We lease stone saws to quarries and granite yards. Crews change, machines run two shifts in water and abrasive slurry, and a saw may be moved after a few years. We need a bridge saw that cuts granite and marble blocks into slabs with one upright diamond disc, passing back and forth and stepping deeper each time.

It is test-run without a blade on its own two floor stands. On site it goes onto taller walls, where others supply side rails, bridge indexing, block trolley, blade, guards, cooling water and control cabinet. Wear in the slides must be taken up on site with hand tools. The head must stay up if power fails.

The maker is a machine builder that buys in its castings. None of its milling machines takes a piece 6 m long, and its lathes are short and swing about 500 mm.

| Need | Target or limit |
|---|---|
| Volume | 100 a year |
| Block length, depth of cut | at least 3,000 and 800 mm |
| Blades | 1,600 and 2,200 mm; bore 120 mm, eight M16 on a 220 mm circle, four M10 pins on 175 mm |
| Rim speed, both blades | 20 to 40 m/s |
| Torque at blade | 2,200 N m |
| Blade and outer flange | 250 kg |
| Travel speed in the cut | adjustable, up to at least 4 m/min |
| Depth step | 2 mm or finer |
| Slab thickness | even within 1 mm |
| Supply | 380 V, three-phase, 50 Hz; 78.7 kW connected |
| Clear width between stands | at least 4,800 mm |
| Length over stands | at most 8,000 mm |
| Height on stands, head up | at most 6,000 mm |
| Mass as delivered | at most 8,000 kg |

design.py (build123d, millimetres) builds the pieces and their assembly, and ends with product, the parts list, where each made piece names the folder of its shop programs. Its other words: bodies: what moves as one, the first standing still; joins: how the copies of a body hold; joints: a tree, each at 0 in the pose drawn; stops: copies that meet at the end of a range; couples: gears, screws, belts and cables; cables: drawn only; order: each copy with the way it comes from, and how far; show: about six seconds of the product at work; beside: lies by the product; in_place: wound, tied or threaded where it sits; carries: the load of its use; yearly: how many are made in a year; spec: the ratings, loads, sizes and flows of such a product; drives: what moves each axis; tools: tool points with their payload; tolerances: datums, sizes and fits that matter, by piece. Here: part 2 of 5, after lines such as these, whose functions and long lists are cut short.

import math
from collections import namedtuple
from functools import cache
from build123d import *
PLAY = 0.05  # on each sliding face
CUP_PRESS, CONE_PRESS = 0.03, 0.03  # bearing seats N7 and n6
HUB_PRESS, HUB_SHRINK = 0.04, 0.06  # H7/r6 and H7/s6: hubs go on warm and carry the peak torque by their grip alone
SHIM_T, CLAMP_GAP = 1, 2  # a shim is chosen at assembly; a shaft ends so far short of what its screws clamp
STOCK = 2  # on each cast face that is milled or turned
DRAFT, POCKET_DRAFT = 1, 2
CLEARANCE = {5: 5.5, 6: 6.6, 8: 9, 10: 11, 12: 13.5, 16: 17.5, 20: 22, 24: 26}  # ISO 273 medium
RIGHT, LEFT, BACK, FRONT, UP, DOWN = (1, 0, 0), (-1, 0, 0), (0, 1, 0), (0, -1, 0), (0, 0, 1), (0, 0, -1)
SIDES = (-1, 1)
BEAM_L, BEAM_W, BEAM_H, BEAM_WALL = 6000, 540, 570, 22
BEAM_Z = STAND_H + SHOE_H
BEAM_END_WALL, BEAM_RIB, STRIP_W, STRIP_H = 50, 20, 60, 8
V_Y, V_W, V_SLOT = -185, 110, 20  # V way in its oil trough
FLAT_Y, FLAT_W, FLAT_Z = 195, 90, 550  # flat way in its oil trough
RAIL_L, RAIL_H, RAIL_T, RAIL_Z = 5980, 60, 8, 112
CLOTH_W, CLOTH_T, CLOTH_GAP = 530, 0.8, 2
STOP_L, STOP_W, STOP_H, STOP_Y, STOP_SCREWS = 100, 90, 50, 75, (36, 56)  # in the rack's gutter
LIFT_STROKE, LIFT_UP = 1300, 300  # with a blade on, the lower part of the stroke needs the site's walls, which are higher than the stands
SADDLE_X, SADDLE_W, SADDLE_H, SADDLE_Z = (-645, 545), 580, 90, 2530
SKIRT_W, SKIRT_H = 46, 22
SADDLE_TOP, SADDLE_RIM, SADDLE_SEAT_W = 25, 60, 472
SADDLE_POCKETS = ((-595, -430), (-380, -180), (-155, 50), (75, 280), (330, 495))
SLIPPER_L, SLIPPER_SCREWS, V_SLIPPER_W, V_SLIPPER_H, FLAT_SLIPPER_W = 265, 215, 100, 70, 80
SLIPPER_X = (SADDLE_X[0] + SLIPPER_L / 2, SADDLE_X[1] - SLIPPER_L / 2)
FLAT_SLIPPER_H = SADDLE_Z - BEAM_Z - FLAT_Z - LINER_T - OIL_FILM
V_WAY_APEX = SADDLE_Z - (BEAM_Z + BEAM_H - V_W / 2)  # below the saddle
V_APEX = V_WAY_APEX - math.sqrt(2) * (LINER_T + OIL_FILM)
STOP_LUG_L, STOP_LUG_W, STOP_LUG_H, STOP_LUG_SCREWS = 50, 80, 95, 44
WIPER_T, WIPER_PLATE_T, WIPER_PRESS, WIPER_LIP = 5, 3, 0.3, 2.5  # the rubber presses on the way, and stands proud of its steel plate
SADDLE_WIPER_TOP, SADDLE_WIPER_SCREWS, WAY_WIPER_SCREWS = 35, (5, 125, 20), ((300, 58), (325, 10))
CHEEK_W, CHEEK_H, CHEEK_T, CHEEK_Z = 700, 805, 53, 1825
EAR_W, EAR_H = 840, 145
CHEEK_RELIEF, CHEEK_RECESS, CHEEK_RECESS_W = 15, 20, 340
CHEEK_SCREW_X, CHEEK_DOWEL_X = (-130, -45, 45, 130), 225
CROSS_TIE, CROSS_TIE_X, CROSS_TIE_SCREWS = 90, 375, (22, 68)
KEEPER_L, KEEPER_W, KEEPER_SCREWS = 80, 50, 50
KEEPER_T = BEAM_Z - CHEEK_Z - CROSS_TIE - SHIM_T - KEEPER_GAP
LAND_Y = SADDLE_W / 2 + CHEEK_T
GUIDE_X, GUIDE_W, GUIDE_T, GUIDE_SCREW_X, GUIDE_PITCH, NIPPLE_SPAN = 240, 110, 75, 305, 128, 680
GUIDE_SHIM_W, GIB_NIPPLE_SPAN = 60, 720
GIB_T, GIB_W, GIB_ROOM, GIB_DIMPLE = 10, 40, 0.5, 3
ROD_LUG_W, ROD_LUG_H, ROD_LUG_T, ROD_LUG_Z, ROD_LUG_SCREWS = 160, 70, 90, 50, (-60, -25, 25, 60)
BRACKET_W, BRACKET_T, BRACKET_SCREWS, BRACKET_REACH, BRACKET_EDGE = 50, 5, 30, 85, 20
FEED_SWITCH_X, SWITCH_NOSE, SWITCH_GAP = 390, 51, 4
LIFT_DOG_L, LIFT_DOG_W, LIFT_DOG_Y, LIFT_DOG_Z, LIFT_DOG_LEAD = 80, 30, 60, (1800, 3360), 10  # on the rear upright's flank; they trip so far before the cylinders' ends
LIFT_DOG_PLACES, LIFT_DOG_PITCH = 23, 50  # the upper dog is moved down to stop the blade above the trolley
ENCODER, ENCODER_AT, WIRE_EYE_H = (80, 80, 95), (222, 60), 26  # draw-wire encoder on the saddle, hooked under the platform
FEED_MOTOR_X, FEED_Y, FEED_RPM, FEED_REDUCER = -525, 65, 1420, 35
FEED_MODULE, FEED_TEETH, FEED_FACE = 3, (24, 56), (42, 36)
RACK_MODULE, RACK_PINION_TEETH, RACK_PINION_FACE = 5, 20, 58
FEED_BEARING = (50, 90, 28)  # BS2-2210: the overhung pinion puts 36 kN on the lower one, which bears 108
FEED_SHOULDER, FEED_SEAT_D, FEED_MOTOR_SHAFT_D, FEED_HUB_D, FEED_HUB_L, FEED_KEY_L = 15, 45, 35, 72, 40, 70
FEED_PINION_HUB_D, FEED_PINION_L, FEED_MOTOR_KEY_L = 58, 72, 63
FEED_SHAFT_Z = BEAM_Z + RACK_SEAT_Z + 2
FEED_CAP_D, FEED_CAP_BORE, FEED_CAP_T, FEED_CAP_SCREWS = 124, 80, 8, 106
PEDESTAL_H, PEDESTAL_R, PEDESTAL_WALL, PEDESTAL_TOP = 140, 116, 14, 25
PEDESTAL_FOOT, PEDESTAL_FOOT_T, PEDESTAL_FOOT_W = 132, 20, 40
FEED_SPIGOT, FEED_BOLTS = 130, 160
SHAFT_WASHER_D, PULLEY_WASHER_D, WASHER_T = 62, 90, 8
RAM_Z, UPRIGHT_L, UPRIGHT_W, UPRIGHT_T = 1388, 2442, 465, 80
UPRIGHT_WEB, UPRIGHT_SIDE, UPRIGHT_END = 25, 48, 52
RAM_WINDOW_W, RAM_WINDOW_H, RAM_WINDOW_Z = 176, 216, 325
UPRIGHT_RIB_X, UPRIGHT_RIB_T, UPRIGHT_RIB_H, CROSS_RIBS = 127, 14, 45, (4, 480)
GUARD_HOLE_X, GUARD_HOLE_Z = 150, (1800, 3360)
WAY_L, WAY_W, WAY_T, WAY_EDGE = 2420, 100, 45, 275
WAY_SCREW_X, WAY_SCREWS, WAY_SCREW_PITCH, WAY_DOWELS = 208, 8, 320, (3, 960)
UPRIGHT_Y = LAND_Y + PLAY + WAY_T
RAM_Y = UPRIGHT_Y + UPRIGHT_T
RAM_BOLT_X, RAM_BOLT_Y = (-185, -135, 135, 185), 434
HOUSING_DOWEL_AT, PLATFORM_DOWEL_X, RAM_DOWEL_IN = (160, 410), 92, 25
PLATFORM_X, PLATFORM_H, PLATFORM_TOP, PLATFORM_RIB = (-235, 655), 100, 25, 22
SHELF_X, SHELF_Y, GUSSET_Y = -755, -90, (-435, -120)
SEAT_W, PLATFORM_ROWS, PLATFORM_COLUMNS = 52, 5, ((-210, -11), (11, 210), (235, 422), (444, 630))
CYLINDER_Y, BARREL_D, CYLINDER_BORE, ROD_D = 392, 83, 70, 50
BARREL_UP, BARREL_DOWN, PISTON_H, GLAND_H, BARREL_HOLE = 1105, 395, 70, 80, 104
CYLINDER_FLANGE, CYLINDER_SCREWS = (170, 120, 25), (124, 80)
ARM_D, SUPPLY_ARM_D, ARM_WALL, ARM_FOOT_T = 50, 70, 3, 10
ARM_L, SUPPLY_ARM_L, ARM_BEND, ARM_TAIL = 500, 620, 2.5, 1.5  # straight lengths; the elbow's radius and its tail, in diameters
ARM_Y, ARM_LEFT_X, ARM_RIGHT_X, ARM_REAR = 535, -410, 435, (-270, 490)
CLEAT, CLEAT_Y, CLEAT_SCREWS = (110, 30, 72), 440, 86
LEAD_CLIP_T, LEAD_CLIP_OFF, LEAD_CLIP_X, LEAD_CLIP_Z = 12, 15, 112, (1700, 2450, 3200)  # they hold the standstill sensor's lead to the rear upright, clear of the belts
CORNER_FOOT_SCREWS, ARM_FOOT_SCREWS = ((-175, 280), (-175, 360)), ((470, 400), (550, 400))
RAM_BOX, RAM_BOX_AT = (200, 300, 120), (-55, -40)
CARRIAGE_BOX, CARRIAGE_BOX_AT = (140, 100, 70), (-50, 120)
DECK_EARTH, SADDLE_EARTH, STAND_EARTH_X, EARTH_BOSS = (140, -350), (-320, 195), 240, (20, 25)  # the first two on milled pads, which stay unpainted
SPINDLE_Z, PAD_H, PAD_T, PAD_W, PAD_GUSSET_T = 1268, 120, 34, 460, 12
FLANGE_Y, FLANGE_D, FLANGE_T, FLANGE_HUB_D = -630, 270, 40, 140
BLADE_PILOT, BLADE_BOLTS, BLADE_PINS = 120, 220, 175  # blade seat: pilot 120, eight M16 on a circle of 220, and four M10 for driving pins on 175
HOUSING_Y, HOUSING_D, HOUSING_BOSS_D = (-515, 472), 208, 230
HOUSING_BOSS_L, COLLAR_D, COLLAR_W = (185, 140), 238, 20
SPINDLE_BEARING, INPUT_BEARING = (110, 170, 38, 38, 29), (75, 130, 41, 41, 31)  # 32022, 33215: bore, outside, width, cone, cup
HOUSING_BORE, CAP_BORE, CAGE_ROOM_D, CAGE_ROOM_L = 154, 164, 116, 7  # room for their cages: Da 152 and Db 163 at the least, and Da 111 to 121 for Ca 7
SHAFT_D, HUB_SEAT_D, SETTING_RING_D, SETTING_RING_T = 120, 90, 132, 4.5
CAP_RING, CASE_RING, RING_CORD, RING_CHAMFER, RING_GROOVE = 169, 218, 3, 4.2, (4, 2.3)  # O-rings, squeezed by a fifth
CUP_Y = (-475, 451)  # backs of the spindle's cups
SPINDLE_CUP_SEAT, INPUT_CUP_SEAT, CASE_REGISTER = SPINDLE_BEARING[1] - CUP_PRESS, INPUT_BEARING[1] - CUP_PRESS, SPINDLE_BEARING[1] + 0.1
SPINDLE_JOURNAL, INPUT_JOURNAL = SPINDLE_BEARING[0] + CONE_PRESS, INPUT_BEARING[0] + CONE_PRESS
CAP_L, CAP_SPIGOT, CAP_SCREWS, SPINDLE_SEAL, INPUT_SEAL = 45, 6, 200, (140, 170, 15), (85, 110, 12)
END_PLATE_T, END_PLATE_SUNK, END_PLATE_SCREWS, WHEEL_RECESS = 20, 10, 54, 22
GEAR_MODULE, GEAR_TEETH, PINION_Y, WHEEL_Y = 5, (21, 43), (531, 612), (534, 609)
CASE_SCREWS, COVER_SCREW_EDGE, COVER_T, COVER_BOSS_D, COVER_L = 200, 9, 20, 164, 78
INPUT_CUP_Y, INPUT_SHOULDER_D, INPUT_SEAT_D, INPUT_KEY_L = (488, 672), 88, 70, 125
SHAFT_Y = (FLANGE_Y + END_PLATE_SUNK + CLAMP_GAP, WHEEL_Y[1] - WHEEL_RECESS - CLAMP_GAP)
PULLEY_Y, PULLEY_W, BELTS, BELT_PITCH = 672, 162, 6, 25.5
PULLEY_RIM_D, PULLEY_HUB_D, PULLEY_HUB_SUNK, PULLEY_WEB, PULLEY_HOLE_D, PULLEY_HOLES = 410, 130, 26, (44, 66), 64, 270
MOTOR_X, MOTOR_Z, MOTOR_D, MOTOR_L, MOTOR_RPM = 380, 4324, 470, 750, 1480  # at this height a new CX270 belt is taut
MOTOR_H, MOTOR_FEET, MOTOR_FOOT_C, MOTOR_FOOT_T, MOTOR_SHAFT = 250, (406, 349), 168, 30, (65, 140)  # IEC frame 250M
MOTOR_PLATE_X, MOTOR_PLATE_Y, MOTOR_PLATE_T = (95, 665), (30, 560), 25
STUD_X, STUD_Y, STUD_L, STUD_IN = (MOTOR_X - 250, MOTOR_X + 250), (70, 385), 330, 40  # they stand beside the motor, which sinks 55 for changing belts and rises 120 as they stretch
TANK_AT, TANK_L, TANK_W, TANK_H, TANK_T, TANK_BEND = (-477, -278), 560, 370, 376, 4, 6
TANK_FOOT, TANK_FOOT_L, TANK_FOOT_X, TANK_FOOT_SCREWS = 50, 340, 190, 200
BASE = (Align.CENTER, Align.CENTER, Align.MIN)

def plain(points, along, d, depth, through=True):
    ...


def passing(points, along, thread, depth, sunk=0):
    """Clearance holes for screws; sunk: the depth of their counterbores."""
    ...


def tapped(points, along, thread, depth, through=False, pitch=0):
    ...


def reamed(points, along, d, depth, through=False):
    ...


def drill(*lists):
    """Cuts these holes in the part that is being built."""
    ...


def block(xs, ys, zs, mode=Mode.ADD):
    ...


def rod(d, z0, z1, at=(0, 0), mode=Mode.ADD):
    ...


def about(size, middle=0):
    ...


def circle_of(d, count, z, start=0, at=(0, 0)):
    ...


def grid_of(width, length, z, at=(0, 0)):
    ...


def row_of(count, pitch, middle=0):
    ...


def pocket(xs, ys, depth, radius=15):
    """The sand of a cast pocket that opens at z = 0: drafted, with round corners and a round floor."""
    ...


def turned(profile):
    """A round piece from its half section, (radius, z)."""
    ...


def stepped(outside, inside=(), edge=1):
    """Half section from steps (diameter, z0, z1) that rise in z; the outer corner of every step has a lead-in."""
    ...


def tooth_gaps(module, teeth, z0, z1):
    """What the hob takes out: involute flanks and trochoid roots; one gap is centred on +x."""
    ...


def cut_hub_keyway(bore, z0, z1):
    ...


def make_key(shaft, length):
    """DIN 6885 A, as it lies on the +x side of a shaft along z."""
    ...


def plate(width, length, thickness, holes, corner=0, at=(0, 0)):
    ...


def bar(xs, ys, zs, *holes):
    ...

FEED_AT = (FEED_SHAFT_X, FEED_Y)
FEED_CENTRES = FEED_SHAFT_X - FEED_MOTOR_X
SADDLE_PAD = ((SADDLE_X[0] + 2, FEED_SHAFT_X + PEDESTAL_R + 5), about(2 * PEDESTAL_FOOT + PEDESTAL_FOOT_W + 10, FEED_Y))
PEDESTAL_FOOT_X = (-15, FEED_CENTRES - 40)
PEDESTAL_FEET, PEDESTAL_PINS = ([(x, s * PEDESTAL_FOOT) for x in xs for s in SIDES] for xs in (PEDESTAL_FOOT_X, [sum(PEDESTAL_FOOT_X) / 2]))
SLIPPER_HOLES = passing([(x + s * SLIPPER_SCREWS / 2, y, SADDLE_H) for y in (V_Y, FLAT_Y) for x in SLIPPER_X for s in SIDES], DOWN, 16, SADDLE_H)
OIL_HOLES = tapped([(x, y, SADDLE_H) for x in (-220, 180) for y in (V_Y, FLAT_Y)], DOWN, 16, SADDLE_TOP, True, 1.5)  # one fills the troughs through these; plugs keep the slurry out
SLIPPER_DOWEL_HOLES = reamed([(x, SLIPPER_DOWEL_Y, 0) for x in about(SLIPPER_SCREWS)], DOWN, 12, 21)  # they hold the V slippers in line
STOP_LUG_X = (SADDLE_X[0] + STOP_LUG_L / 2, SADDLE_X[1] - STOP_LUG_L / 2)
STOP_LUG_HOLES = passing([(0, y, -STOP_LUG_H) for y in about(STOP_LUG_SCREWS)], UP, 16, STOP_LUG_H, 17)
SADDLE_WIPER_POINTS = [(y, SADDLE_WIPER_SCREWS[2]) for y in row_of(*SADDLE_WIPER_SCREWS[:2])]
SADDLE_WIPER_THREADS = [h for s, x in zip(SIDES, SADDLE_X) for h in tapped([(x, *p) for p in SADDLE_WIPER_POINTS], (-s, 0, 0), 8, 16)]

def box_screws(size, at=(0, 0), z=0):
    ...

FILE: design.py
SADDLE_HOLES = [
    *SLIPPER_HOLES, *SADDLE_WIPER_THREADS,
    *reamed([(x + h.at[0], V_Y + h.at[1], SADDLE_H) for x in SLIPPER_X for h in SLIPPER_DOWEL_HOLES], DOWN, 12, SADDLE_H, True),
    *tapped([(x, STOP_Y + h.at[1], 0) for x in STOP_LUG_X for h in STOP_LUG_HOLES], UP, 16, 36),
    *reamed([(FEED_MOTOR_X + x, FEED_Y + y, SADDLE_H) for x, y in PEDESTAL_PINS], DOWN, 10, SADDLE_TOP, True),
    *(h for s in SIDES for h in tapped([(x, s * SADDLE_W / 2, SADDLE_H / 2) for x in CHEEK_SCREW_X], (0, -s, 0), 20, 32)),
    *(h for s in SIDES for h in reamed([(t * CHEEK_DOWEL_X, s * SADDLE_W / 2, SADDLE_H / 2) for t in SIDES], (0, -s, 0), 16, 26)),
    *tapped([(FEED_MOTOR_X + x, FEED_Y + y, SADDLE_H) for x, y in PEDESTAL_FEET], DOWN, 12, SADDLE_TOP, True),
    *tapped(circle_of(FEED_CAP_SCREWS, 4, SADDLE_H, 45, FEED_AT), DOWN, 6, 14),
    *tapped(box_screws(CARRIAGE_BOX, CARRIAGE_BOX_AT, SADDLE_H) + box_screws(ENCODER, ENCODER_AT, SADDLE_H), DOWN, 6, 14),
    *tapped([(*SADDLE_EARTH, SADDLE_H)], DOWN, 8, 17),
]


def saddle_casting():
    """Ribbed underneath, with a skirt down each side; stock on the underside, the skirts, flanks and ends, and the pedestal's pad."""
    depth, length, middle = SADDLE_H - SADDLE_TOP + STOCK, SADDLE_X[1] - SADDLE_X[0], (sum(SADDLE_X) / 2, 0)
    with BuildPart() as saddle:
        with BuildSketch(Plane.XY.offset(SADDLE_H)):
            with Locations(middle):
                Rectangle(length + 4 * STOCK, SADDLE_W + 4 * STOCK)
        extrude(amount=-SADDLE_H - SKIRT_H - STOCK, taper=DRAFT)
        with BuildSketch(Plane.XY.offset(1)):
            with Locations(middle):
                Rectangle(2 * length, SADDLE_W - 2 * SKIRT_W)
        extrude(amount=-2 * SKIRT_H, taper=-POCKET_DRAFT, mode=Mode.SUBTRACT)
        block(about(length + 2 * STOCK, middle[0]), about(SADDLE_SEAT_W), (-STOCK, 1))
        with Locations((0, 0, -STOCK)):
            add([pocket(xs, about(SADDLE_W - 2 * SADDLE_RIM), depth) for xs in SADDLE_POCKETS], mode=Mode.SUBTRACT)
        with BuildSketch(Plane.XY.offset(SADDLE_H - 1)):
            with Locations(FEED_AT):
                Circle(FEED_CAP_D / 2 + 4)
        extrude(amount=1 - SADDLE_H - STOCK, taper=POCKET_DRAFT)
        block(*SADDLE_PAD, (SADDLE_H, SADDLE_H + STOCK))
        with Locations((*FEED_AT, -STOCK)):
            Cone(FEED_CAP_BORE / 2, FEED_CAP_BORE / 2 - 2, SADDLE_H + 2 * STOCK, align=BASE, mode=Mode.SUBTRACT)
    return saddle.part


def make_saddle():
    with BuildPart() as saddle:
        add(saddle_casting())
        block(SADDLE_X, about(SADDLE_W), (-SKIRT_H, SADDLE_H), Mode.INTERSECT)
        block(SADDLE_X, about(SADDLE_SEAT_W), (-SKIRT_H, 0), Mode.SUBTRACT)
        rod(FEED_BEARING[1], FEED_SHOULDER, SADDLE_H, FEED_AT, Mode.SUBTRACT)
        chamfer(saddle.edges().filter_by(GeomType.CIRCLE).filter_by(lambda e: abs(e.radius - FEED_BEARING[1] / 2) < 0.01).sort_by(Axis.Z)[-1], 0.5)
        drill(SADDLE_HOLES, OIL_HOLES)
    return saddle.part


SLIPPER_THREADS = tapped([(s * SLIPPER_SCREWS / 2, 0, 0) for s in SIDES], DOWN, 16, 34)


def make_v_slipper():
    half, tip = V_SLIPPER_W / 2, V_APEX - V_SLIPPER_H
    with BuildPart() as slipper:
        with BuildSketch(Plane.YZ):
            Polygon((-half, 0), (-half, half - V_APEX), (-tip, -V_SLIPPER_H), (tip, -V_SLIPPER_H), (half, half - V_APEX), (half, 0), align=None)
        extrude(amount=SLIPPER_L / 2, both=True)
        drill(SLIPPER_THREADS, SLIPPER_DOWEL_HOLES)
    return slipper.part


def make_flat_slipper():
    return bar(about(SLIPPER_L), about(FLAT_SLIPPER_W), (-FLAT_SLIPPER_H, 0), SLIPPER_THREADS)


def make_stop_lug():
    return bar(about(STOP_LUG_L), about(STOP_LUG_W), (-STOP_LUG_H, 0), STOP_LUG_HOLES)


def flat_piece(outline, thickness, thread, screws):
    with BuildPart() as piece:
        with BuildSketch():
            Polygon(*outline, align=None)
        extrude(amount=thickness)
        drill(passing([(*p, thickness) for p in screws], DOWN, thread, thickness))
    return piece.part


def saddle_wiper(reach, thickness):
    """Spans the saddle's end, with a tongue in each trough that reaches so far into the way."""
    edge, apex, floor = BEAM_Z + BEAM_H + CLOTH_GAP - SADDLE_Z, -V_WAY_APEX - reach * math.sqrt(2), BEAM_Z + FLAT_Z - SADDLE_Z - reach
    tip, flat = V_SLOT / 2 + 1, FLAT_W / 2 - 0.5 + reach
    tongues = [(V_Y - edge + apex, edge), (V_Y - tip, apex + tip), (V_Y + tip, apex + tip), (V_Y + edge - apex, edge), (FLAT_Y - flat, edge), (FLAT_Y - flat, floor), (FLAT_Y + flat, floor), (FLAT_Y + flat, edge)]
    return flat_piece([(-BEAM_W / 2, SADDLE_WIPER_TOP), (-BEAM_W / 2, edge), *tongues, (BEAM_W / 2, edge), (BEAM_W / 2, SADDLE_WIPER_TOP)], thickness, 8, SADDLE_WIPER_POINTS)


def make_saddle_wiper():
    return saddle_wiper(WIPER_PRESS, WIPER_T)


def make_saddle_wiper_plate():
    return saddle_wiper(-WIPER_LIP, WIPER_PLATE_T)


# Cheek, guides, lug, upright and way lie flat in their own frames: x across, y up, z away from the beam.
CHEEK_TOP = SADDLE_Z - CHEEK_Z
GUIDE_SIX, GUIDE_FIVE = row_of(6, GUIDE_PITCH, CHEEK_H / 2), row_of(5, GUIDE_PITCH, CHEEK_H / 2)
FEED_BRACKET_Y = BEAM_Z + RAIL_Z - BRACKET_REACH - CHEEK_Z
LIFT_SWITCH_Y = [z + end + s * (LIFT_DOG_LEAD - LIFT_DOG_L / 2) - CHEEK_Z for s, z, end in zip(SIDES, LIFT_DOG_Z, (LIFT_UP, LIFT_UP - LIFT_STROKE))]
LIFT_BRACKET_Z = UPRIGHT_Y + LIFT_DOG_Y - BRACKET_REACH - LAND_Y - SHIM_T
CHEEK_SADDLE_HOLES = passing([(x, CHEEK_TOP + SADDLE_H / 2, CHEEK_T - CHEEK_RECESS) for x in CHEEK_SCREW_X], DOWN, 20, CHEEK_T - CHEEK_RECESS)
CHEEK_DOWELS = reamed([(s * CHEEK_DOWEL_X, CHEEK_TOP + SADDLE_H / 2, CHEEK_T) for s in SIDES], DOWN, 16, CHEEK_T, True)
CHEEK_TIE_HOLES = passing([(s * CROSS_TIE_X, y, CHEEK_T) for s in SIDES for y in CROSS_TIE_SCREWS], DOWN, 16, CHEEK_T)
CHEEK_LUG_HOLES = passing([(x, ROD_LUG_Z, 0) for x in ROD_LUG_SCREWS], UP, 16, CHEEK_T)
CHEEK_GUIDE_HOLES = tapped([(-GUIDE_SCREW_X, y, CHEEK_T) for y in GUIDE_FIVE], DOWN, 16, CHEEK_T - CHEEK_RELIEF, True)
CHEEK_GUIDE_DOWELS = reamed([(-GUIDE_SCREW_X, y, 0) for y in GUIDE_SIX[::5]], UP, 16, CHEEK_T, True)  # they set the fixed guide square to the saddle's dowels
CHEEK_DRAINS = plain([(s * 120, y, CHEEK_T - CHEEK_RECESS) for s in SIDES for y in (160, 640)], DOWN, 9, CHEEK_T - CHEEK_RECESS - CHEEK_RELIEF)
CHEEK_HOLES = [
    *CHEEK_SADDLE_HOLES, *CHEEK_DOWELS, *CHEEK_TIE_HOLES, *CHEEK_LUG_HOLES, *CHEEK_GUIDE_HOLES, *CHEEK_GUIDE_DOWELS,
    *tapped([(GUIDE_SCREW_X, y, CHEEK_T) for y in GUIDE_SIX], DOWN, 16, CHEEK_T, True),
    *tapped([(x, FEED_BRACKET_Y, CHEEK_T) for s in SIDES for x in about(BRACKET_SCREWS, s * FEED_SWITCH_X)], DOWN, 6, 14),
]


def cheek_casting():
    """Parted at the floor of the relief that faces the beam; stock on the lands and on the two bands behind."""
    with BuildPart() as cheek:
        with BuildSketch(Plane.XY.offset(CHEEK_RELIEF)) as outline:
            Rectangle(CHEEK_W, CHEEK_H, align=(Align.CENTER, Align.MIN))
            Rectangle(EAR_W, EAR_H, align=(Align.CENTER, Align.MIN))
            fillet(outline.vertices(), 6)
        extrude(amount=CHEEK_T - CHEEK_RELIEF + STOCK, taper=DRAFT)
        with BuildSketch(Plane.XY.offset(CHEEK_RELIEF)):
            RectangleRounded(EAR_W, CROSS_TIE + 15, 6, align=(Align.CENTER, Align.MIN))
            with Locations((0, CHEEK_H)):
                RectangleRounded(CHEEK_W, CHEEK_H - CHEEK_TOP, 6, align=(Align.CENTER, Align.MAX))
        extrude(amount=-CHEEK_RELIEF - STOCK, taper=DRAFT)
        with Locations(Pos(0, 0, CHEEK_T + STOCK) * Rot(0, 180, 0)):
            add(pocket(about(CHEEK_RECESS_W), (2 * ROD_LUG_Z, CHEEK_H + 50), CHEEK_RECESS + STOCK), mode=Mode.SUBTRACT)
    return cheek.part


def make_cheek():
    with BuildPart() as cheek:
        add(cheek_casting())
        block(about(2 * EAR_W), about(4 * CHEEK_H), (0, CHEEK_T), Mode.INTERSECT)
        drill(CHEEK_HOLES, CHEEK_DRAINS)
    return cheek.part


REBATE_H = WAY_T + 2 * PLAY - SHIM_T
FIXED_REBATE, GIB_REBATE = WAY_EDGE + PLAY, WAY_EDGE + PLAY + GIB_T + GIB_ROOM
NIPPLE_HOLES = tapped([(-GUIDE_SCREW_X, y, GUIDE_T) for y in about(NIPPLE_SPAN, CHEEK_H / 2)], DOWN, 10, 10, pitch=1)
WAY_WIPER_THREADS = {s: [h for y, way in ((0, BACK), (CHEEK_H, FRONT)) for h in tapped([(s * x, y, z) for x, z in WAY_WIPER_SCREWS], way, 6, 15)] for s in SIDES}
FIXED_SCREW_HOLES = passing([(-GUIDE_SCREW_X, y, GUIDE_T) for y in GUIDE_FIVE], DOWN, 16, GUIDE_T, 17)  # from outside, so that a shim is changed with the cheek in place
FIXED_GUIDE_HOLES = [
    *FIXED_SCREW_HOLES,
    *reamed([(*h.at[:2], 0) for h in CHEEK_GUIDE_DOWELS], UP, 16, 30),
    *NIPPLE_HOLES, *WAY_WIPER_THREADS[-1],
    *plain([h.at for h in NIPPLE_HOLES], DOWN, 6, GUIDE_T - 20, False),  # grease way to the edge of the ram's way
    *plain([(-FIXED_REBATE, h.at[1], 25) for h in NIPPLE_HOLES], LEFT, 5, GUIDE_SCREW_X - WAY_EDGE, False),
    *tapped([(-GUIDE_X - GUIDE_W, y, LIFT_BRACKET_Z) for middle in LIFT_SWITCH_Y for y in about(BRACKET_SCREWS, middle)], RIGHT, 6, 14),
]
GIB_GUIDE_HOLES = passing([(GUIDE_SCREW_X, y, GUIDE_T) for y in GUIDE_SIX], DOWN, 16, GUIDE_T, 17)
GIB_SCREW_HOLES = tapped([(GUIDE_X + GUIDE_W, y, REBATE_H / 2) for y in GUIDE_FIVE], LEFT, 12, GUIDE_X + GUIDE_W - GIB_REBATE, True)
GIB_DIMPLE_D = 13
GIB_NIPPLE_HOLES = tapped([(GUIDE_X + GUIDE_W, y, REBATE_H / 2) for y in about(GIB_NIPPLE_SPAN, CHEEK_H / 2)], LEFT, 10, 10, pitch=1)
GIB_GREASE_WAYS = plain([h.at for h in GIB_NIPPLE_HOLES], LEFT, 8, GUIDE_X + GUIDE_W - GIB_REBATE)  # behind the gib the grease spreads to land and lip
GIB_GREASE_HOLES = plain([(0, h.at[1], GIB_T) for h in GIB_NIPPLE_HOLES], DOWN, 8, GIB_T)


def guide(side, rebate, *holes):
    with BuildPart() as piece:
        block((side * GUIDE_X, side * (GUIDE_X + GUIDE_W)), (0, CHEEK_H), (0, GUIDE_T))
        block((0, side * rebate), (0, CHEEK_H), (0, REBATE_H), Mode.SUBTRACT)
        drill(*holes)
    return piece.part


def make_fixed_guide():
    return guide(-1, FIXED_REBATE, FIXED_GUIDE_HOLES)


def make_gib_guide():
    return guide(1, GIB_REBATE, GIB_GUIDE_HOLES, GIB_SCREW_HOLES, GIB_NIPPLE_HOLES, GIB_GREASE_WAYS, WAY_WIPER_THREADS[1])


def make_guide_shim():
    """Under each guide; a thinner one takes up the wear in the way's thickness."""
    return plate(GUIDE_SHIM_W, CHEEK_H, SHIM_T, passing([(0, y - CHEEK_H / 2, SHIM_T) for y in GUIDE_FIVE + GUIDE_SIX], DOWN, 16, SHIM_T))


def way_wiper(reach, thickness):
    """On a guide's end, round the way's three running faces."""
    edge, land, lip = WAY_EDGE - reach, PLAY - SHIM_T + reach, REBATE_H - PLAY - reach
    inner, outer, back = WAY_EDGE - WAY_W, GUIDE_X + GUIDE_W - 5, -18
    return flat_piece([(inner, back), (outer, back), (outer, GUIDE_T), (GUIDE_X, GUIDE_T), (GUIDE_X, lip), (edge, lip), (edge, land), (inner, land)], thickness, 6, WAY_WIPER_SCREWS)


def make_way_wiper():
    return way_wiper(WIPER_PRESS, WIPER_T)


def make_way_wiper_plate():
    return way_wiper(-WIPER_LIP, WIPER_PLATE_T)


def make_gib():
    """The tips of its screws sit in dimples and keep it in place."""
    with BuildPart() as gib:
        block(about(GIB_W), (0, CHEEK_H), (0, GIB_T))
        for y in GUIDE_FIVE:
            rod(GIB_DIMPLE_D, GIB_T - GIB_DIMPLE, GIB_T, (0, y), Mode.SUBTRACT)
        drill(GIB_GREASE_HOLES)
    return gib.part


ROD_LUG_HOLES = [*tapped([(x, 0, 0) for x in ROD_LUG_SCREWS], UP, 16, 31), *passing([(0, ROD_LUG_H / 2, CYLINDER_Y - LAND_Y)], FRONT, 24, ROD_LUG_H)]
KEEPER_Y = BEAM_W / 2 - STRIP_W / 2
KEEPER_HOLES = passing([(x, 0, KEEPER_T) for x in about(KEEPER_SCREWS)], DOWN, 8, KEEPER_T, 9)
CROSS_TIE_HOLES = [
    *(h for s in SIDES for h in tapped([(0, s * SADDLE_W / 2, z) for z in CROSS_TIE_SCREWS], (0, -s, 0), 16, 31)),
    *tapped([(h.at[0], s * KEEPER_Y, CROSS_TIE) for s in SIDES for h in KEEPER_HOLES], DOWN, 8, 17),
]
BRACKET_HOLES = passing([(x, 0, BRACKET_T) for x in about(BRACKET_SCREWS)], DOWN, 6, BRACKET_T)


def make_rod_lug():
    return bar(about(ROD_LUG_W), about(ROD_LUG_H), (0, ROD_LUG_T), ROD_LUG_HOLES)


def make_cross_tie():
    return bar(about(CROSS_TIE), about(SADDLE_W), (0, CROSS_TIE), CROSS_TIE_HOLES)


def make_keeper():
    return bar(about(KEEPER_L), about(KEEPER_W), (0, KEEPER_T), KEEPER_HOLES)


def make_keeper_shim():
    """Chosen with a feeler at assembly, and changed as the liners wear."""
    return plate(KEEPER_L, KEEPER_W, SHIM_T, passing([(*h.at[:2], SHIM_T) for h in KEEPER_HOLES], DOWN, 8, SHIM_T))


def make_switch_bracket():
    return plate(BRACKET_W, BRACKET_REACH + 2 * BRACKET_EDGE, BRACKET_T, BRACKET_HOLES + plain([(0, BRACKET_REACH, BRACKET_T)], DOWN, 18.5, BRACKET_T), 5, (0, BRACKET_REACH / 2))


# ================================================================ feed drive
def tip_diameter(module, teeth):
    return module * (teeth + 2)


FEED_JOURNAL = (SADDLE_Z + FEED_SHOULDER - FEED_SHAFT_Z, SADDLE_Z + SADDLE_H - CLAMP_GAP - FEED_SHAFT_Z)
FEED_WHEEL_L = FEED_HUB_L + FEED_FACE[1]
FEED_SHAFT_L = FEED_JOURNAL[1] + FEED_WHEEL_L
FEED_KEY_Z = FEED_SHAFT_L - FEED_WHEEL_L / 2
FEED_PINION_Z = FEED_HUB_L - (FEED_FACE[0] - FEED_FACE[1]) / 2  # above the saddle
FEED_SEATS = [(FEED_BEARING[0] + CONE_PRESS, *FEED_JOURNAL), (FEED_SEAT_D + HUB_PRESS, FEED_JOURNAL[1], FEED_SHAFT_L)]
FEED_SHAFT_SECTION = stepped([(tip_diameter(RACK_MODULE, RACK_PINION_TEETH), 0, RACK_PINION_FACE), (60, RACK_PINION_FACE, FEED_JOURNAL[0]), *FEED_SEATS])
FEED_SHAFT_THREAD = tapped([(0, 0, FEED_SHAFT_L)], DOWN, 12, 24)
FEED_WHEEL_SECTION = stepped([(FEED_HUB_D, 0, FEED_HUB_L), (tip_diameter(FEED_MODULE, FEED_TEETH[1]), FEED_HUB_L, FEED_WHEEL_L)], [(FEED_SEAT_D, 0, FEED_WHEEL_L)])
FEED_PINION_SECTION = stepped([(tip_diameter(FEED_MODULE, FEED_TEETH[0]), 0, FEED_FACE[0]), (FEED_PINION_HUB_D, FEED_FACE[0], FEED_PINION_L)], [(FEED_MOTOR_SHAFT_D, 0, FEED_PINION_L)])
FEED_SPACER_L = SADDLE_H - FEED_SHOULDER - 2 * FEED_BEARING[2]
FEED_SPACER_SECTION = stepped([(60, 0, FEED_SPACER_L)], [(FEED_BEARING[0] + 0.5, 0, FEED_SPACER_L)], 0.5)
FEED_CAP_HOLES = passing(circle_of(FEED_CAP_SCREWS, 4, FEED_CAP_T, 45), DOWN, 6, FEED_CAP_T)
PEDESTAL_FOOT_HOLES = passing([(*p, PEDESTAL_FOOT_T) for p in PEDESTAL_FEET], DOWN, 12, PEDESTAL_FOOT_T)
PEDESTAL_DOWELS = reamed([(*p, PEDESTAL_FOOT_T) for p in PEDESTAL_PINS], DOWN, 10, PEDESTAL_FOOT_T, True)  # they fix the spur pair's centres
PEDESTAL_NIPPLE_HOLE = tapped([(FEED_CENTRES + FEED_MODULE * FEED_TEETH[1] / 2, 0, PEDESTAL_H)], DOWN, 10, PEDESTAL_TOP, True, 1)  # over the wheel's teeth
PEDESTAL_MOTOR_HOLES = passing(circle_of(FEED_BOLTS, 6, PEDESTAL_H - PEDESTAL_TOP, 30), UP, 10, PEDESTAL_TOP)


def make_feed_shaft():
    with BuildPart() as shaft:
        add(turned(FEED_SHAFT_SECTION))
        add(tooth_gaps(RACK_MODULE, RACK_PINION_TEETH, 0, RACK_PINION_FACE), mode=Mode.SUBTRACT)
        with Locations((0, 0, FEED_KEY_Z)):
            add(make_key(FEED_SEAT_D, FEED_KEY_L), mode=Mode.SUBTRACT)
        drill(FEED_SHAFT_THREAD)
    return shaft.part


def gear(section, module, teeth, face, bore):
    with BuildPart() as wheel:
        add(turned(section))
        add(tooth_gaps(module, teeth, *face), mode=Mode.SUBTRACT)
        cut_hub_keyway(bore, 0, max(z for _, z in section))
    return wheel.part


def make_feed_wheel():
    return gear(FEED_WHEEL_SECTION, FEED_MODULE, FEED_TEETH[1], (FEED_HUB_L, FEED_WHEEL_L), FEED_SEAT_D)


def make_feed_pinion():
    return gear(FEED_PINION_SECTION, FEED_MODULE, FEED_TEETH[0], (0, FEED_FACE[0]), FEED_MOTOR_SHAFT_D)


def make_feed_spacer():
    return turned(FEED_SPACER_SECTION)


def ring(outside, bore, thickness, holes=()):
    with BuildPart() as piece:
        with BuildSketch():
            Circle(outside / 2)
            Circle(bore / 2, mode=Mode.SUBTRACT)
        extrude(amount=thickness)
        if holes:
            drill(holes)
    return piece.part


def make_feed_cap():
    return ring(FEED_CAP_D, FEED_CAP_BORE, FEED_CAP_T, FEED_CAP_HOLES)


def make_shaft_washer():
    return ring(SHAFT_WASHER_D, CLEARANCE[12], WASHER_T)


def make_pulley_washer():
    return ring(PULLEY_WASHER_D, CLEARANCE[20], WASHER_T)


def pedestal_casting():
    """An open hood over the spur pair, with the gearmotor on its top; its origin is on the motor's axis."""
    with BuildPart() as hood:
        with BuildSketch(Plane.XY.offset(-STOCK)):
            with Locations((FEED_CENTRES / 2, 0)):
                SlotCenterToCenter(FEED_CENTRES, 2 * PEDESTAL_R)
        extrude(amount=PEDESTAL_H + 2 * STOCK, taper=DRAFT)
        with BuildSketch(Plane.XY.offset(-STOCK)):
            with Locations((sum(PEDESTAL_FOOT_X) / 2, 0)):
                RectangleRounded(PEDESTAL_FOOT_X[1] - PEDESTAL_FOOT_X[0] + PEDESTAL_FOOT_W, 2 * PEDESTAL_FOOT + PEDESTAL_FOOT_W, PEDESTAL_FOOT_W / 2)
        extrude(amount=PEDESTAL_FOOT_T + STOCK, taper=POCKET_DRAFT)
        with BuildSketch(Plane.XY.offset(-STOCK)):
            with Locations((FEED_CENTRES / 2, 0)):
                SlotCenterToCenter(FEED_CENTRES, 2 * (PEDESTAL_R - PEDESTAL_WALL))
        extrude(amount=PEDESTAL_H - PEDESTAL_TOP + STOCK, taper=POCKET_DRAFT, mode=Mode.SUBTRACT)
        rod(FEED_SPIGOT - 4 * STOCK, 0, PEDESTAL_H + STOCK, mode=Mode.SUBTRACT)
    return hood.part


def make_pedestal():
    with BuildPart() as hood:
        add(pedestal_casting())
        block(about(BEAM_L), about(BEAM_L), (0, PEDESTAL_H), Mode.INTERSECT)
        rod(FEED_SPIGOT, 0, PEDESTAL_H, mode=Mode.SUBTRACT)
        drill(PEDESTAL_FOOT_HOLES, PEDESTAL_DOWELS, PEDESTAL_MOTOR_HOLES, PEDESTAL_NIPPLE_HOLE)
    return hood.part


# ================================================================ ram
WAY_Y = row_of(WAY_SCREWS, WAY_SCREW_PITCH)
WAY_X = WAY_EDGE - WAY_W / 2
WAY_HOLES = passing([(WAY_SCREW_X - WAY_X, y, 0) for y in WAY_Y], UP, 12, WAY_T, 13)
WAY_DOWEL_HOLES = reamed([(WAY_SCREW_X - WAY_X, y, 0) for y in row_of(*WAY_DOWELS)], UP, 12, WAY_T, True)
GUARD_HOLES = tapped([(s * GUARD_HOLE_X, z - RAM_Z, UPRIGHT_T) for s in SIDES for z in GUARD_HOLE_Z], DOWN, 10, UPRIGHT_WEB, True)  # belt guard on the rear upright, the blade's hood on the front one
FLANK = Plane(((UPRIGHT_T - LIFT_DOG_Y) * math.tan(math.radians(DRAFT)) - UPRIGHT_W / 2, 0, LIFT_DOG_Y), x_dir=BACK, z_dir=Vector(LEFT).rotate(Axis.Y, -DRAFT))
LIFT_DOG_ROW = [*about(LIFT_DOG_PITCH, LIFT_DOG_Z[0]), *(LIFT_DOG_Z[1] + (0.5 - k) * LIFT_DOG_PITCH for k in range(LIFT_DOG_PLACES + 1))]

# Ways, platform and spindle are set with a dial gauge, the spindle's flange parallel to the feed; their dowels then keep the setting.
UPRIGHT_HOLES = [
    *tapped([(s * WAY_SCREW_X, UPRIGHT_L / 2 + y, 0) for s in SIDES for y in WAY_Y], UP, 12, 22),
    *reamed([(s * WAY_SCREW_X, UPRIGHT_L / 2 + h.at[1], 0) for s in SIDES for h in WAY_DOWEL_HOLES], UP, 12, 21),
    *tapped([(x, 0, RAM_BOLT_Y - UPRIGHT_Y) for x in RAM_BOLT_X], BACK, 20, 37),
    *reamed([(s * HOUSING_DOWEL_AT[0], 0, HOUSING_DOWEL_AT[1] - UPRIGHT_Y) for s in SIDES], BACK, 16, RAM_DOWEL_IN + 2),
    *tapped([(x, UPRIGHT_L, RAM_BOLT_Y - UPRIGHT_Y) for x in RAM_BOLT_X], FRONT, 20, 35),
    *reamed([(s * PLATFORM_DOWEL_X, UPRIGHT_L, RAM_BOLT_Y - UPRIGHT_Y) for s in SIDES], FRONT, 16, RAM_DOWEL_IN + 2),
    *tapped([tuple(FLANK.from_local_coords((z - RAM_Z, 0, 0))) for z in LIFT_DOG_ROW], tuple(-FLANK.z_dir), 8, 20),
    *tapped([(-LEAD_CLIP_X, z - RAM_Z, UPRIGHT_T) for z in LEAD_CLIP_Z], DOWN, 6, 14),  # on the front upright these are free for the hood's hose
]
LIFT_DOG_H = round(GUIDE_X + GUIDE_W - SWITCH_NOSE - SWITCH_GAP + FLANK.origin.X)
LIFT_DOG_HOLES = passing([(x, 0, LIFT_DOG_H) for x in about(LIFT_DOG_PITCH)], DOWN, 8, LIFT_DOG_H, 9)


def upright_casting():
    """A ribbed channel, closed at both ends but for the barrel's way in at the top, that hides the cylinder's lower part; the window gives a spanner the way to the rod's nut."""
    depth = UPRIGHT_T - UPRIGHT_WEB + STOCK
    with BuildPart() as upright:
        with BuildSketch(Plane.XY.offset(UPRIGHT_T)):
            with Locations((0, UPRIGHT_L / 2)):
                Rectangle(UPRIGHT_W, UPRIGHT_L + 4 * STOCK)
        extrude(amount=-UPRIGHT_T - STOCK, taper=DRAFT)
        with Locations((0, 0, -STOCK)):
            add(pocket(about(UPRIGHT_W - 2 * UPRIGHT_SIDE), (UPRIGHT_END, UPRIGHT_L - UPRIGHT_END), depth), mode=Mode.SUBTRACT)
            add(pocket(about(BARREL_HOLE + 20), about(4 * UPRIGHT_END, UPRIGHT_L), depth), mode=Mode.SUBTRACT)
        rib_l = UPRIGHT_W / 2 - UPRIGHT_SIDE + 10 - UPRIGHT_RIB_X
        for s in SIDES:  # a long rib each side of the cylinder, tied to the side wall
            with BuildSketch(Plane.XY.offset(depth - STOCK + 1)):
                with Locations((s * UPRIGHT_RIB_X, UPRIGHT_L / 2)):
                    Rectangle(UPRIGHT_RIB_T, UPRIGHT_L - UPRIGHT_END)
                with Locations(*[(s * (UPRIGHT_RIB_X + rib_l / 2), y) for y in row_of(*CROSS_RIBS, UPRIGHT_L / 2)]):
                    Rectangle(rib_l, UPRIGHT_RIB_T)
            extrude(amount=-UPRIGHT_RIB_H - 1, taper=POCKET_DRAFT)
        with BuildSketch(Plane.XY.offset(UPRIGHT_T)):
            with Locations((0, RAM_WINDOW_Z)):
                RectangleRounded(RAM_WINDOW_W, RAM_WINDOW_H, 6)
        extrude(amount=-UPRIGHT_WEB - 1, taper=-POCKET_DRAFT, mode=Mode.SUBTRACT)
    return upright.part


def make_upright():
    with BuildPart() as upright:
        add(upright_casting())
        block(about(2 * UPRIGHT_W), (0, UPRIGHT_L), (0, 2 * UPRIGHT_T), Mode.INTERSECT)
        drill(UPRIGHT_HOLES, GUARD_HOLES)
    return upright.part


def make_way():
    return bar(about(WAY_W), about(WAY_L), (0, WAY_T), WAY_HOLES, WAY_DOWEL_HOLES)


def make_lift_dog():
    return bar(about(LIFT_DOG_L), about(LIFT_DOG_W), (0, LIFT_DOG_H), LIFT_DOG_HOLES)


STUDS = [(x, y) for x in STUD_X for y in STUD_Y]
DECK_PAD = (about(2 * RAM_BOLT_X[-1] + 50), (CYLINDER_Y - CYLINDER_FLANGE[1] / 2 - 5, RAM_Y - 2))
PLATFORM_BOLT_HOLES = passing([(x, s * RAM_BOLT_Y, PLATFORM_H) for s in SIDES for x in RAM_BOLT_X], DOWN, 20, PLATFORM_H)
PLATFORM_DOWELS = reamed([(t * PLATFORM_DOWEL_X, s * RAM_BOLT_Y, PLATFORM_H) for s in SIDES for t in SIDES], DOWN, 16, PLATFORM_H, True)
WIRE_EYE_HOLE = tapped([(*ENCODER_AT, 0)], UP, 6, 16)
SHELF_HOLES = passing([(*p[:2], PLATFORM_H - PLATFORM_TOP) for p in grid_of(2 * TANK_FOOT_X, TANK_FOOT_SCREWS, 0, TANK_AT)], UP, 12, PLATFORM_TOP)
PLATFORM_DRAINS = plain([(x, s * 170, PLATFORM_H) for x in (100, 540) for s in SIDES], DOWN, 9, PLATFORM_TOP)
PLATFORM_HOLES = [
    *PLATFORM_BOLT_HOLES, *PLATFORM_DOWELS, *SHELF_HOLES, *WIRE_EYE_HOLE,
    *(h for s in SIDES for p in grid_of(*CYLINDER_SCREWS, PLATFORM_H, (0, s * CYLINDER_Y)) for h in tapped([p], DOWN, 16, *((PLATFORM_TOP, True) if abs(p[1]) < CYLINDER_Y else (29,)))),
    *tapped([(*p, PLATFORM_H) for p in STUDS], DOWN, 24, STUD_IN + 5),
    *tapped([(*p, PLATFORM_H) for p in CORNER_FOOT_SCREWS + ARM_FOOT_SCREWS], DOWN, 12, PLATFORM_TOP, True),
    *tapped(box_screws(RAM_BOX, RAM_BOX_AT, PLATFORM_H), DOWN, 6, 14),
    *tapped([(*DECK_EARTH, PLATFORM_H)], DOWN, 8, 17),
]


def platform_casting():
    """A deck with a grid of ribs under the motor and a gusseted shelf for the tank; the shelf is narrow, so that the feed motor passes behind it."""
    under = PLATFORM_H - PLATFORM_TOP
    with BuildPart() as deck:
        with BuildSketch(Plane.XY.offset(PLATFORM_H)):
            with Locations((sum(PLATFORM_X) / 2, 0)):
                RectangleRounded(PLATFORM_X[1] - PLATFORM_X[0], 2 * RAM_Y, 6)
        extrude(amount=-PLATFORM_H, taper=DRAFT)
        with BuildSketch(Plane.XY.offset(PLATFORM_H)):
            with Locations((SHELF_X, -RAM_Y)):
                RectangleRounded(PLATFORM_X[0] - SHELF_X + 20, RAM_Y + SHELF_Y, 6, align=Align.MIN)
        extrude(amount=-PLATFORM_TOP, taper=DRAFT)
        for y in GUSSET_Y:
            with BuildSketch(Plane.YZ.offset(PLATFORM_X[0] + 10)):
                with Locations((y, under + 1)):
                    Trapezoid(PLATFORM_RIB, under - 5, 90 - POCKET_DRAFT, align=(Align.CENTER, Align.MIN), rotation=180)
            with BuildSketch(Plane.YZ.offset(SHELF_X + 20)):
                with Locations((y, under + 1)):
                    Trapezoid(PLATFORM_RIB, 3, 90 - POCKET_DRAFT, align=(Align.CENTER, Align.MIN), rotation=180)
            loft(ruled=True)
        for xs in PLATFORM_COLUMNS:
            reach = RAM_Y - (SEAT_W if xs[0] < UPRIGHT_W / 2 else PLATFORM_TOP)
            pitch = (2 * reach + PLATFORM_RIB) / PLATFORM_ROWS
            add([pocket(xs, about(pitch - PLATFORM_RIB, y), under) for y in row_of(PLATFORM_ROWS, pitch)], mode=Mode.SUBTRACT)
        with BuildSketch(Plane.XY.offset(under + 1)):
            with Locations(*STUDS):
                Circle(27)
        extrude(amount=-40, taper=POCKET_DRAFT)
        for s in SIDES:
            block(about(UPRIGHT_W - 6), (s * (RAM_Y - SEAT_W + 0.5), s * (RAM_Y - 2.5)), (-STOCK, 0))
            block(DECK_PAD[0], [s * y for y in DECK_PAD[1]], (PLATFORM_H, PLATFORM_H + STOCK))
            with Locations((0, s * CYLINDER_Y, -STOCK)):
                Cone(BARREL_HOLE / 2 + 3, BARREL_HOLE / 2, PLATFORM_H + 2 * STOCK, align=BASE, mode=Mode.SUBTRACT)
    return deck.part


def make_platform():
    with BuildPart() as deck:
        add(platform_casting())
        block(about(BEAM_L), about(BEAM_L), (0, PLATFORM_H), Mode.INTERSECT)
        drill(PLATFORM_HOLES, PLATFORM_DRAINS)
    return deck.part


MOTOR_FOOT_AT = (MOTOR_X, PULLEY_Y - MOTOR_FOOT_C - MOTOR_FEET[1] / 2)
MOTOR_PLATE_THREADS = tapped(grid_of(*MOTOR_FEET, MOTOR_PLATE_T, MOTOR_FOOT_AT), DOWN, 20, MOTOR_PLATE_T, True)
CORNER_FOOT_HOLES = passing([(*p, ARM_FOOT_T) for p in CORNER_FOOT_SCREWS], DOWN, 12, ARM_FOOT_T)
ARM_FOOT_HOLES = passing([(*p, ARM_FOOT_T) for p in ARM_FOOT_SCREWS], DOWN, 12, ARM_FOOT_T)
CLEAT_THREADS = tapped([(x, CLEAT_Y, ARM_FOOT_T) for x in about(CLEAT_SCREWS, ARM_REAR[0])], DOWN, 8, ARM_FOOT_T, True)


def make_motor_plate():
    holes = MOTOR_PLATE_THREADS + passing([(*p, MOTOR_PLATE_T) for p in STUDS], DOWN, 24, MOTOR_PLATE_T)
    return plate(MOTOR_PLATE_X[1] - MOTOR_PLATE_X[0], MOTOR_PLATE_Y[1] - MOTOR_PLATE_Y[0], MOTOR_PLATE_T, holes, 20, (sum(MOTOR_PLATE_X) / 2, sum(MOTOR_PLATE_Y) / 2))


def arm_line(d, length):
    """Along z, then round an elbow toward x."""
    radius = ARM_BEND * d
    with BuildLine(Plane.XZ, mode=Mode.PRIVATE) as line:
        Line((0, 0), (0, length))
        JernArc((0, length), (0, 1), radius, -90)
        Line((radius, length + radius), (radius + ARM_TAIL * d, length + radius))
    return line.wire()


def arm(d, length):
    """The elbow lets the leads hang straight out of its mouth."""
    with BuildPart() as tube:
        with BuildSketch():
            Circle(d / 2)
            Circle(d / 2 - ARM_WALL, mode=Mode.SUBTRACT)
        sweep(path=arm_line(d, length))
    return tube.part


def make_hose_arm():
    return arm(ARM_D, ARM_L)


def make_supply_arm():
    return arm(SUPPLY_ARM_D, SUPPLY_ARM_L)


def make_corner_foot():
    """Carries the left and the rear arm and the cleat, and passes beside the ram's bolts."""
    (x, y), edge = CORNER_FOOT_SCREWS[0], 25
    left, rear, bolts = ARM_LEFT_X - 100, ARM_Y + 45, RAM_BOLT_X[0] - 22
    with BuildPart() as foot:
        with BuildSketch() as outline:
            Polygon((x + edge, y - edge), (x + edge, RAM_BOLT_Y - 2 * edge), (bolts, RAM_BOLT_Y - 2 * edge), (bolts, RAM_Y), (x, RAM_Y), (x, rear), (left, rear), (left, ARM_Y - 45), (PLATFORM_X[0] - edge, y - edge), align=None)
            fillet(outline.vertices(), 8)
        extrude(amount=ARM_FOOT_T)
        drill(CORNER_FOOT_HOLES, CLEAT_THREADS)
    return foot.part


def make_arm_foot():
    (x0, y), (x1, _) = ARM_FOOT_SCREWS
    return plate(x1 - x0 + 50, ARM_Y - y + 70, ARM_FOOT_T, ARM_FOOT_HOLES, 8, ((x0 + x1) / 2, (ARM_Y + y + 20) / 2))


# ================================================================ spindle: in each piece's frame z runs to the rear and x points up
HOUSING_L = HOUSING_Y[1] - HOUSING_Y[0]
CUP_SEATS = [y - HOUSING_Y[0] for y in CUP_Y]
CONE_Y = (CUP_Y[0] - SPINDLE_BEARING[2], CUP_Y[1] + SPINDLE_BEARING[2])
PADS = [sorted((s * UPRIGHT_Y - HOUSING_Y[0], s * (RAM_Y - 2) - HOUSING_Y[0])) for s in SIDES]
PAD_HOLES = passing([(PAD_H - PAD_T, x, s * RAM_BOLT_Y - HOUSING_Y[0]) for s in SIDES for x in RAM_BOLT_X], RIGHT, 20, PAD_T, STOCK)  # spot-faced
PAD_DOWELS = reamed([(PAD_H - PAD_T, t * HOUSING_DOWEL_AT[0], s * HOUSING_DOWEL_AT[1] - HOUSING_Y[0]) for s in SIDES for t in SIDES], RIGHT, 16, PAD_T, True)
CASE_SCREW_POINTS = [p[:2] for p in circle_of(CASE_SCREWS, 9, 0)[1:]]  # the ninth would lie behind the input bearing
CASE_DOWEL_POINTS = [circle_of(CASE_SCREWS, 1, 0, s * 100)[0][:2] for s in SIDES]
HOUSING_HOLES = [*PAD_HOLES, *PAD_DOWELS, *tapped(circle_of(CAP_SCREWS, 6, 0, 30), UP, 10, 20),
                 *tapped([(*p, HOUSING_L) for p in CASE_SCREW_POINTS], DOWN, 12, 22), *reamed([(*p, HOUSING_L) for p in CASE_DOWEL_POINTS], DOWN, 12, 19)]
HOUSING_SEATS = [(0, CUP_SEATS[0], RING_CHAMFER), (HOUSING_L, CUP_SEATS[1], 1)]  # mouth, shoulder, chamfer


def housing_casting():
    """A tube with a collared boss at each end and a gusseted pad under each upright."""
    end, tube, collar, front, rear = HOUSING_BOSS_D / 2, HOUSING_D / 2, COLLAR_D / 2, HOUSING_BOSS_L[0], HOUSING_L - HOUSING_BOSS_L[1]
    step = lambda z, s: [(end, z - s * (COLLAR_W + 3)), (collar, z - s * COLLAR_W), (collar, z), (tube, z + s * 10)][::s]
    with BuildPart() as housing:
        with BuildSketch(Plane.XZ) as section:
            Polygon((0, -STOCK), (end, -STOCK), *step(front, 1), *step(rear, -1), (end, HOUSING_L + STOCK), (0, HOUSING_L + STOCK), align=None)
            fillet(section.vertices().filter_by_position(Axis.Y, 0, HOUSING_L), 4)
        revolve(axis=Axis.Z)
        for s, zs, inner in zip(SIDES, PADS, (PADS[0][1], PADS[1][0])):
            block((PAD_H - PAD_T, PAD_H + STOCK), about(PAD_W), zs)
            block((0, PAD_H), about(HOUSING_D), zs)
            with BuildSketch(Plane.XY.offset(inner)):
                Polygon((0, -tube), (PAD_H - PAD_T, 10 - PAD_W / 2), (PAD_H - PAD_T, PAD_W / 2 - 10), (0, tube), align=None)
            extrude(amount=s * PAD_GUSSET_T)
        rod(HOUSING_BORE, -STOCK, HOUSING_L + STOCK, mode=Mode.SUBTRACT)
    return housing.part


def make_spindle_housing():
    r = SPINDLE_CUP_SEAT / 2
    with BuildPart() as housing:
        add(housing_casting())
        block((-PAD_W, PAD_H), about(2 * PAD_W), (0, HOUSING_L), Mode.INTERSECT)
        for mouth, shoulder, edge in HOUSING_SEATS:
            add(turned([(0, mouth), (r + edge, mouth), (r, mouth + math.copysign(edge, shoulder - mouth)), (r, shoulder), (0, shoulder)]), mode=Mode.SUBTRACT)
        drill(HOUSING_HOLES)
    return housing.part


WHEEL_HUB_Y = CONE_Y[1] + SETTING_RING_T
SHAFT_L, FLANGE_L, WHEEL_L = SHAFT_Y[1] - SHAFT_Y[0], CONE_Y[0] - FLANGE_Y, WHEEL_Y[1] - WHEEL_HUB_Y
HUB_SEAT = HUB_SEAT_D + HUB_SHRINK
SHAFT_ENDS = [[y - SHAFT_Y[0] for y in ys] for ys in ((SHAFT_Y[0], CONE_Y[0] + CLAMP_GAP, CUP_Y[0]), (SHAFT_Y[1], WHEEL_HUB_Y, CUP_Y[1] - 8))]  # the end, the hub's shoulder, the body's
SHAFT_KEY_Z = [(end + shoulder) / 2 for end, shoulder, _ in SHAFT_ENDS]
SHAFT_THREADS = [tapped(circle_of(END_PLATE_SCREWS, 3, z, 60), way, 12, 24) for z, way in ((0, UP), (SHAFT_L, DOWN))]
FLANGE_SECTION = stepped([(FLANGE_D, 0, FLANGE_T), (FLANGE_HUB_D, FLANGE_T, FLANGE_L)], [(BLADE_PILOT, 0, END_PLATE_SUNK), (HUB_SEAT_D, END_PLATE_SUNK, FLANGE_L)])
FLANGE_THREADS = tapped(circle_of(BLADE_BOLTS, 8, 0, 22.5), UP, 16, FLANGE_T, True) + tapped(circle_of(BLADE_PINS, 4, 0, 45), UP, 10, 20)
END_PLATE_SECTION = stepped([(BLADE_PILOT - 0.1, 0, END_PLATE_T)])
END_PLATE_HOLES = passing(circle_of(END_PLATE_SCREWS, 3, END_PLATE_T, 60), DOWN, 12, END_PLATE_T, 12)
SEAL_SEAT = 2 * SPINDLE_SEAL[2] + 2
CAP_SECTION = stepped([(HOUSING_BOSS_D, 0, CAP_L), (SPINDLE_BEARING[1] - 0.2, CAP_L, CAP_L + CAP_SPIGOT)], [(SPINDLE_SEAL[1], 0, SEAL_SEAT), (CAP_BORE, SEAL_SEAT, CAP_L + CAP_SPIGOT)])
CAP_HOLES = passing(circle_of(CAP_SCREWS, 6, 0, 30), UP, 10, CAP_L, 11)
WHEEL_FACE, WHEEL_BORE_L = (WHEEL_Y[0] - WHEEL_HUB_Y, WHEEL_L), WHEEL_L - WHEEL_RECESS
WHEEL_SECTION = stepped([(FLANGE_HUB_D + 6, 0, WHEEL_FACE[0]), (tip_diameter(GEAR_MODULE, GEAR_TEETH[1]), *WHEEL_FACE)], [(HUB_SEAT_D, 0, WHEEL_BORE_L), (BLADE_PILOT + 2, WHEEL_BORE_L, WHEEL_L)])
INPUT_Y, PULLEY_HUB_Y = INPUT_CUP_Y[0] + CLAMP_GAP, PULLEY_Y + PULLEY_HUB_SUNK
INPUT_STATIONS = [y - INPUT_Y for y in (INPUT_Y, INPUT_CUP_Y[0] + INPUT_BEARING[2], *PINION_Y, INPUT_CUP_Y[1] - INPUT_BEARING[2], INPUT_CUP_Y[1] - CLAMP_GAP, PULLEY_Y + PULLEY_W - CLAMP_GAP)]
INPUT_STEPS = list(zip((INPUT_JOURNAL, INPUT_SHOULDER_D, tip_diameter(GEAR_MODULE, GEAR_TEETH[0]), INPUT_SHOULDER_D, INPUT_JOURNAL, INPUT_SEAT_D + HUB_PRESS), INPUT_STATIONS, INPUT_STATIONS[1:]))
INPUT_SECTION = stepped(INPUT_STEPS)
INPUT_KEY_Z = (PULLEY_HUB_Y - INPUT_Y + INPUT_STATIONS[-1]) / 2
INPUT_THREAD = tapped([(0, 0, INPUT_STATIONS[-1])], DOWN, 20, 36)
PULLEY_SLEEVE_L = PULLEY_HUB_Y - INPUT_CUP_Y[1]
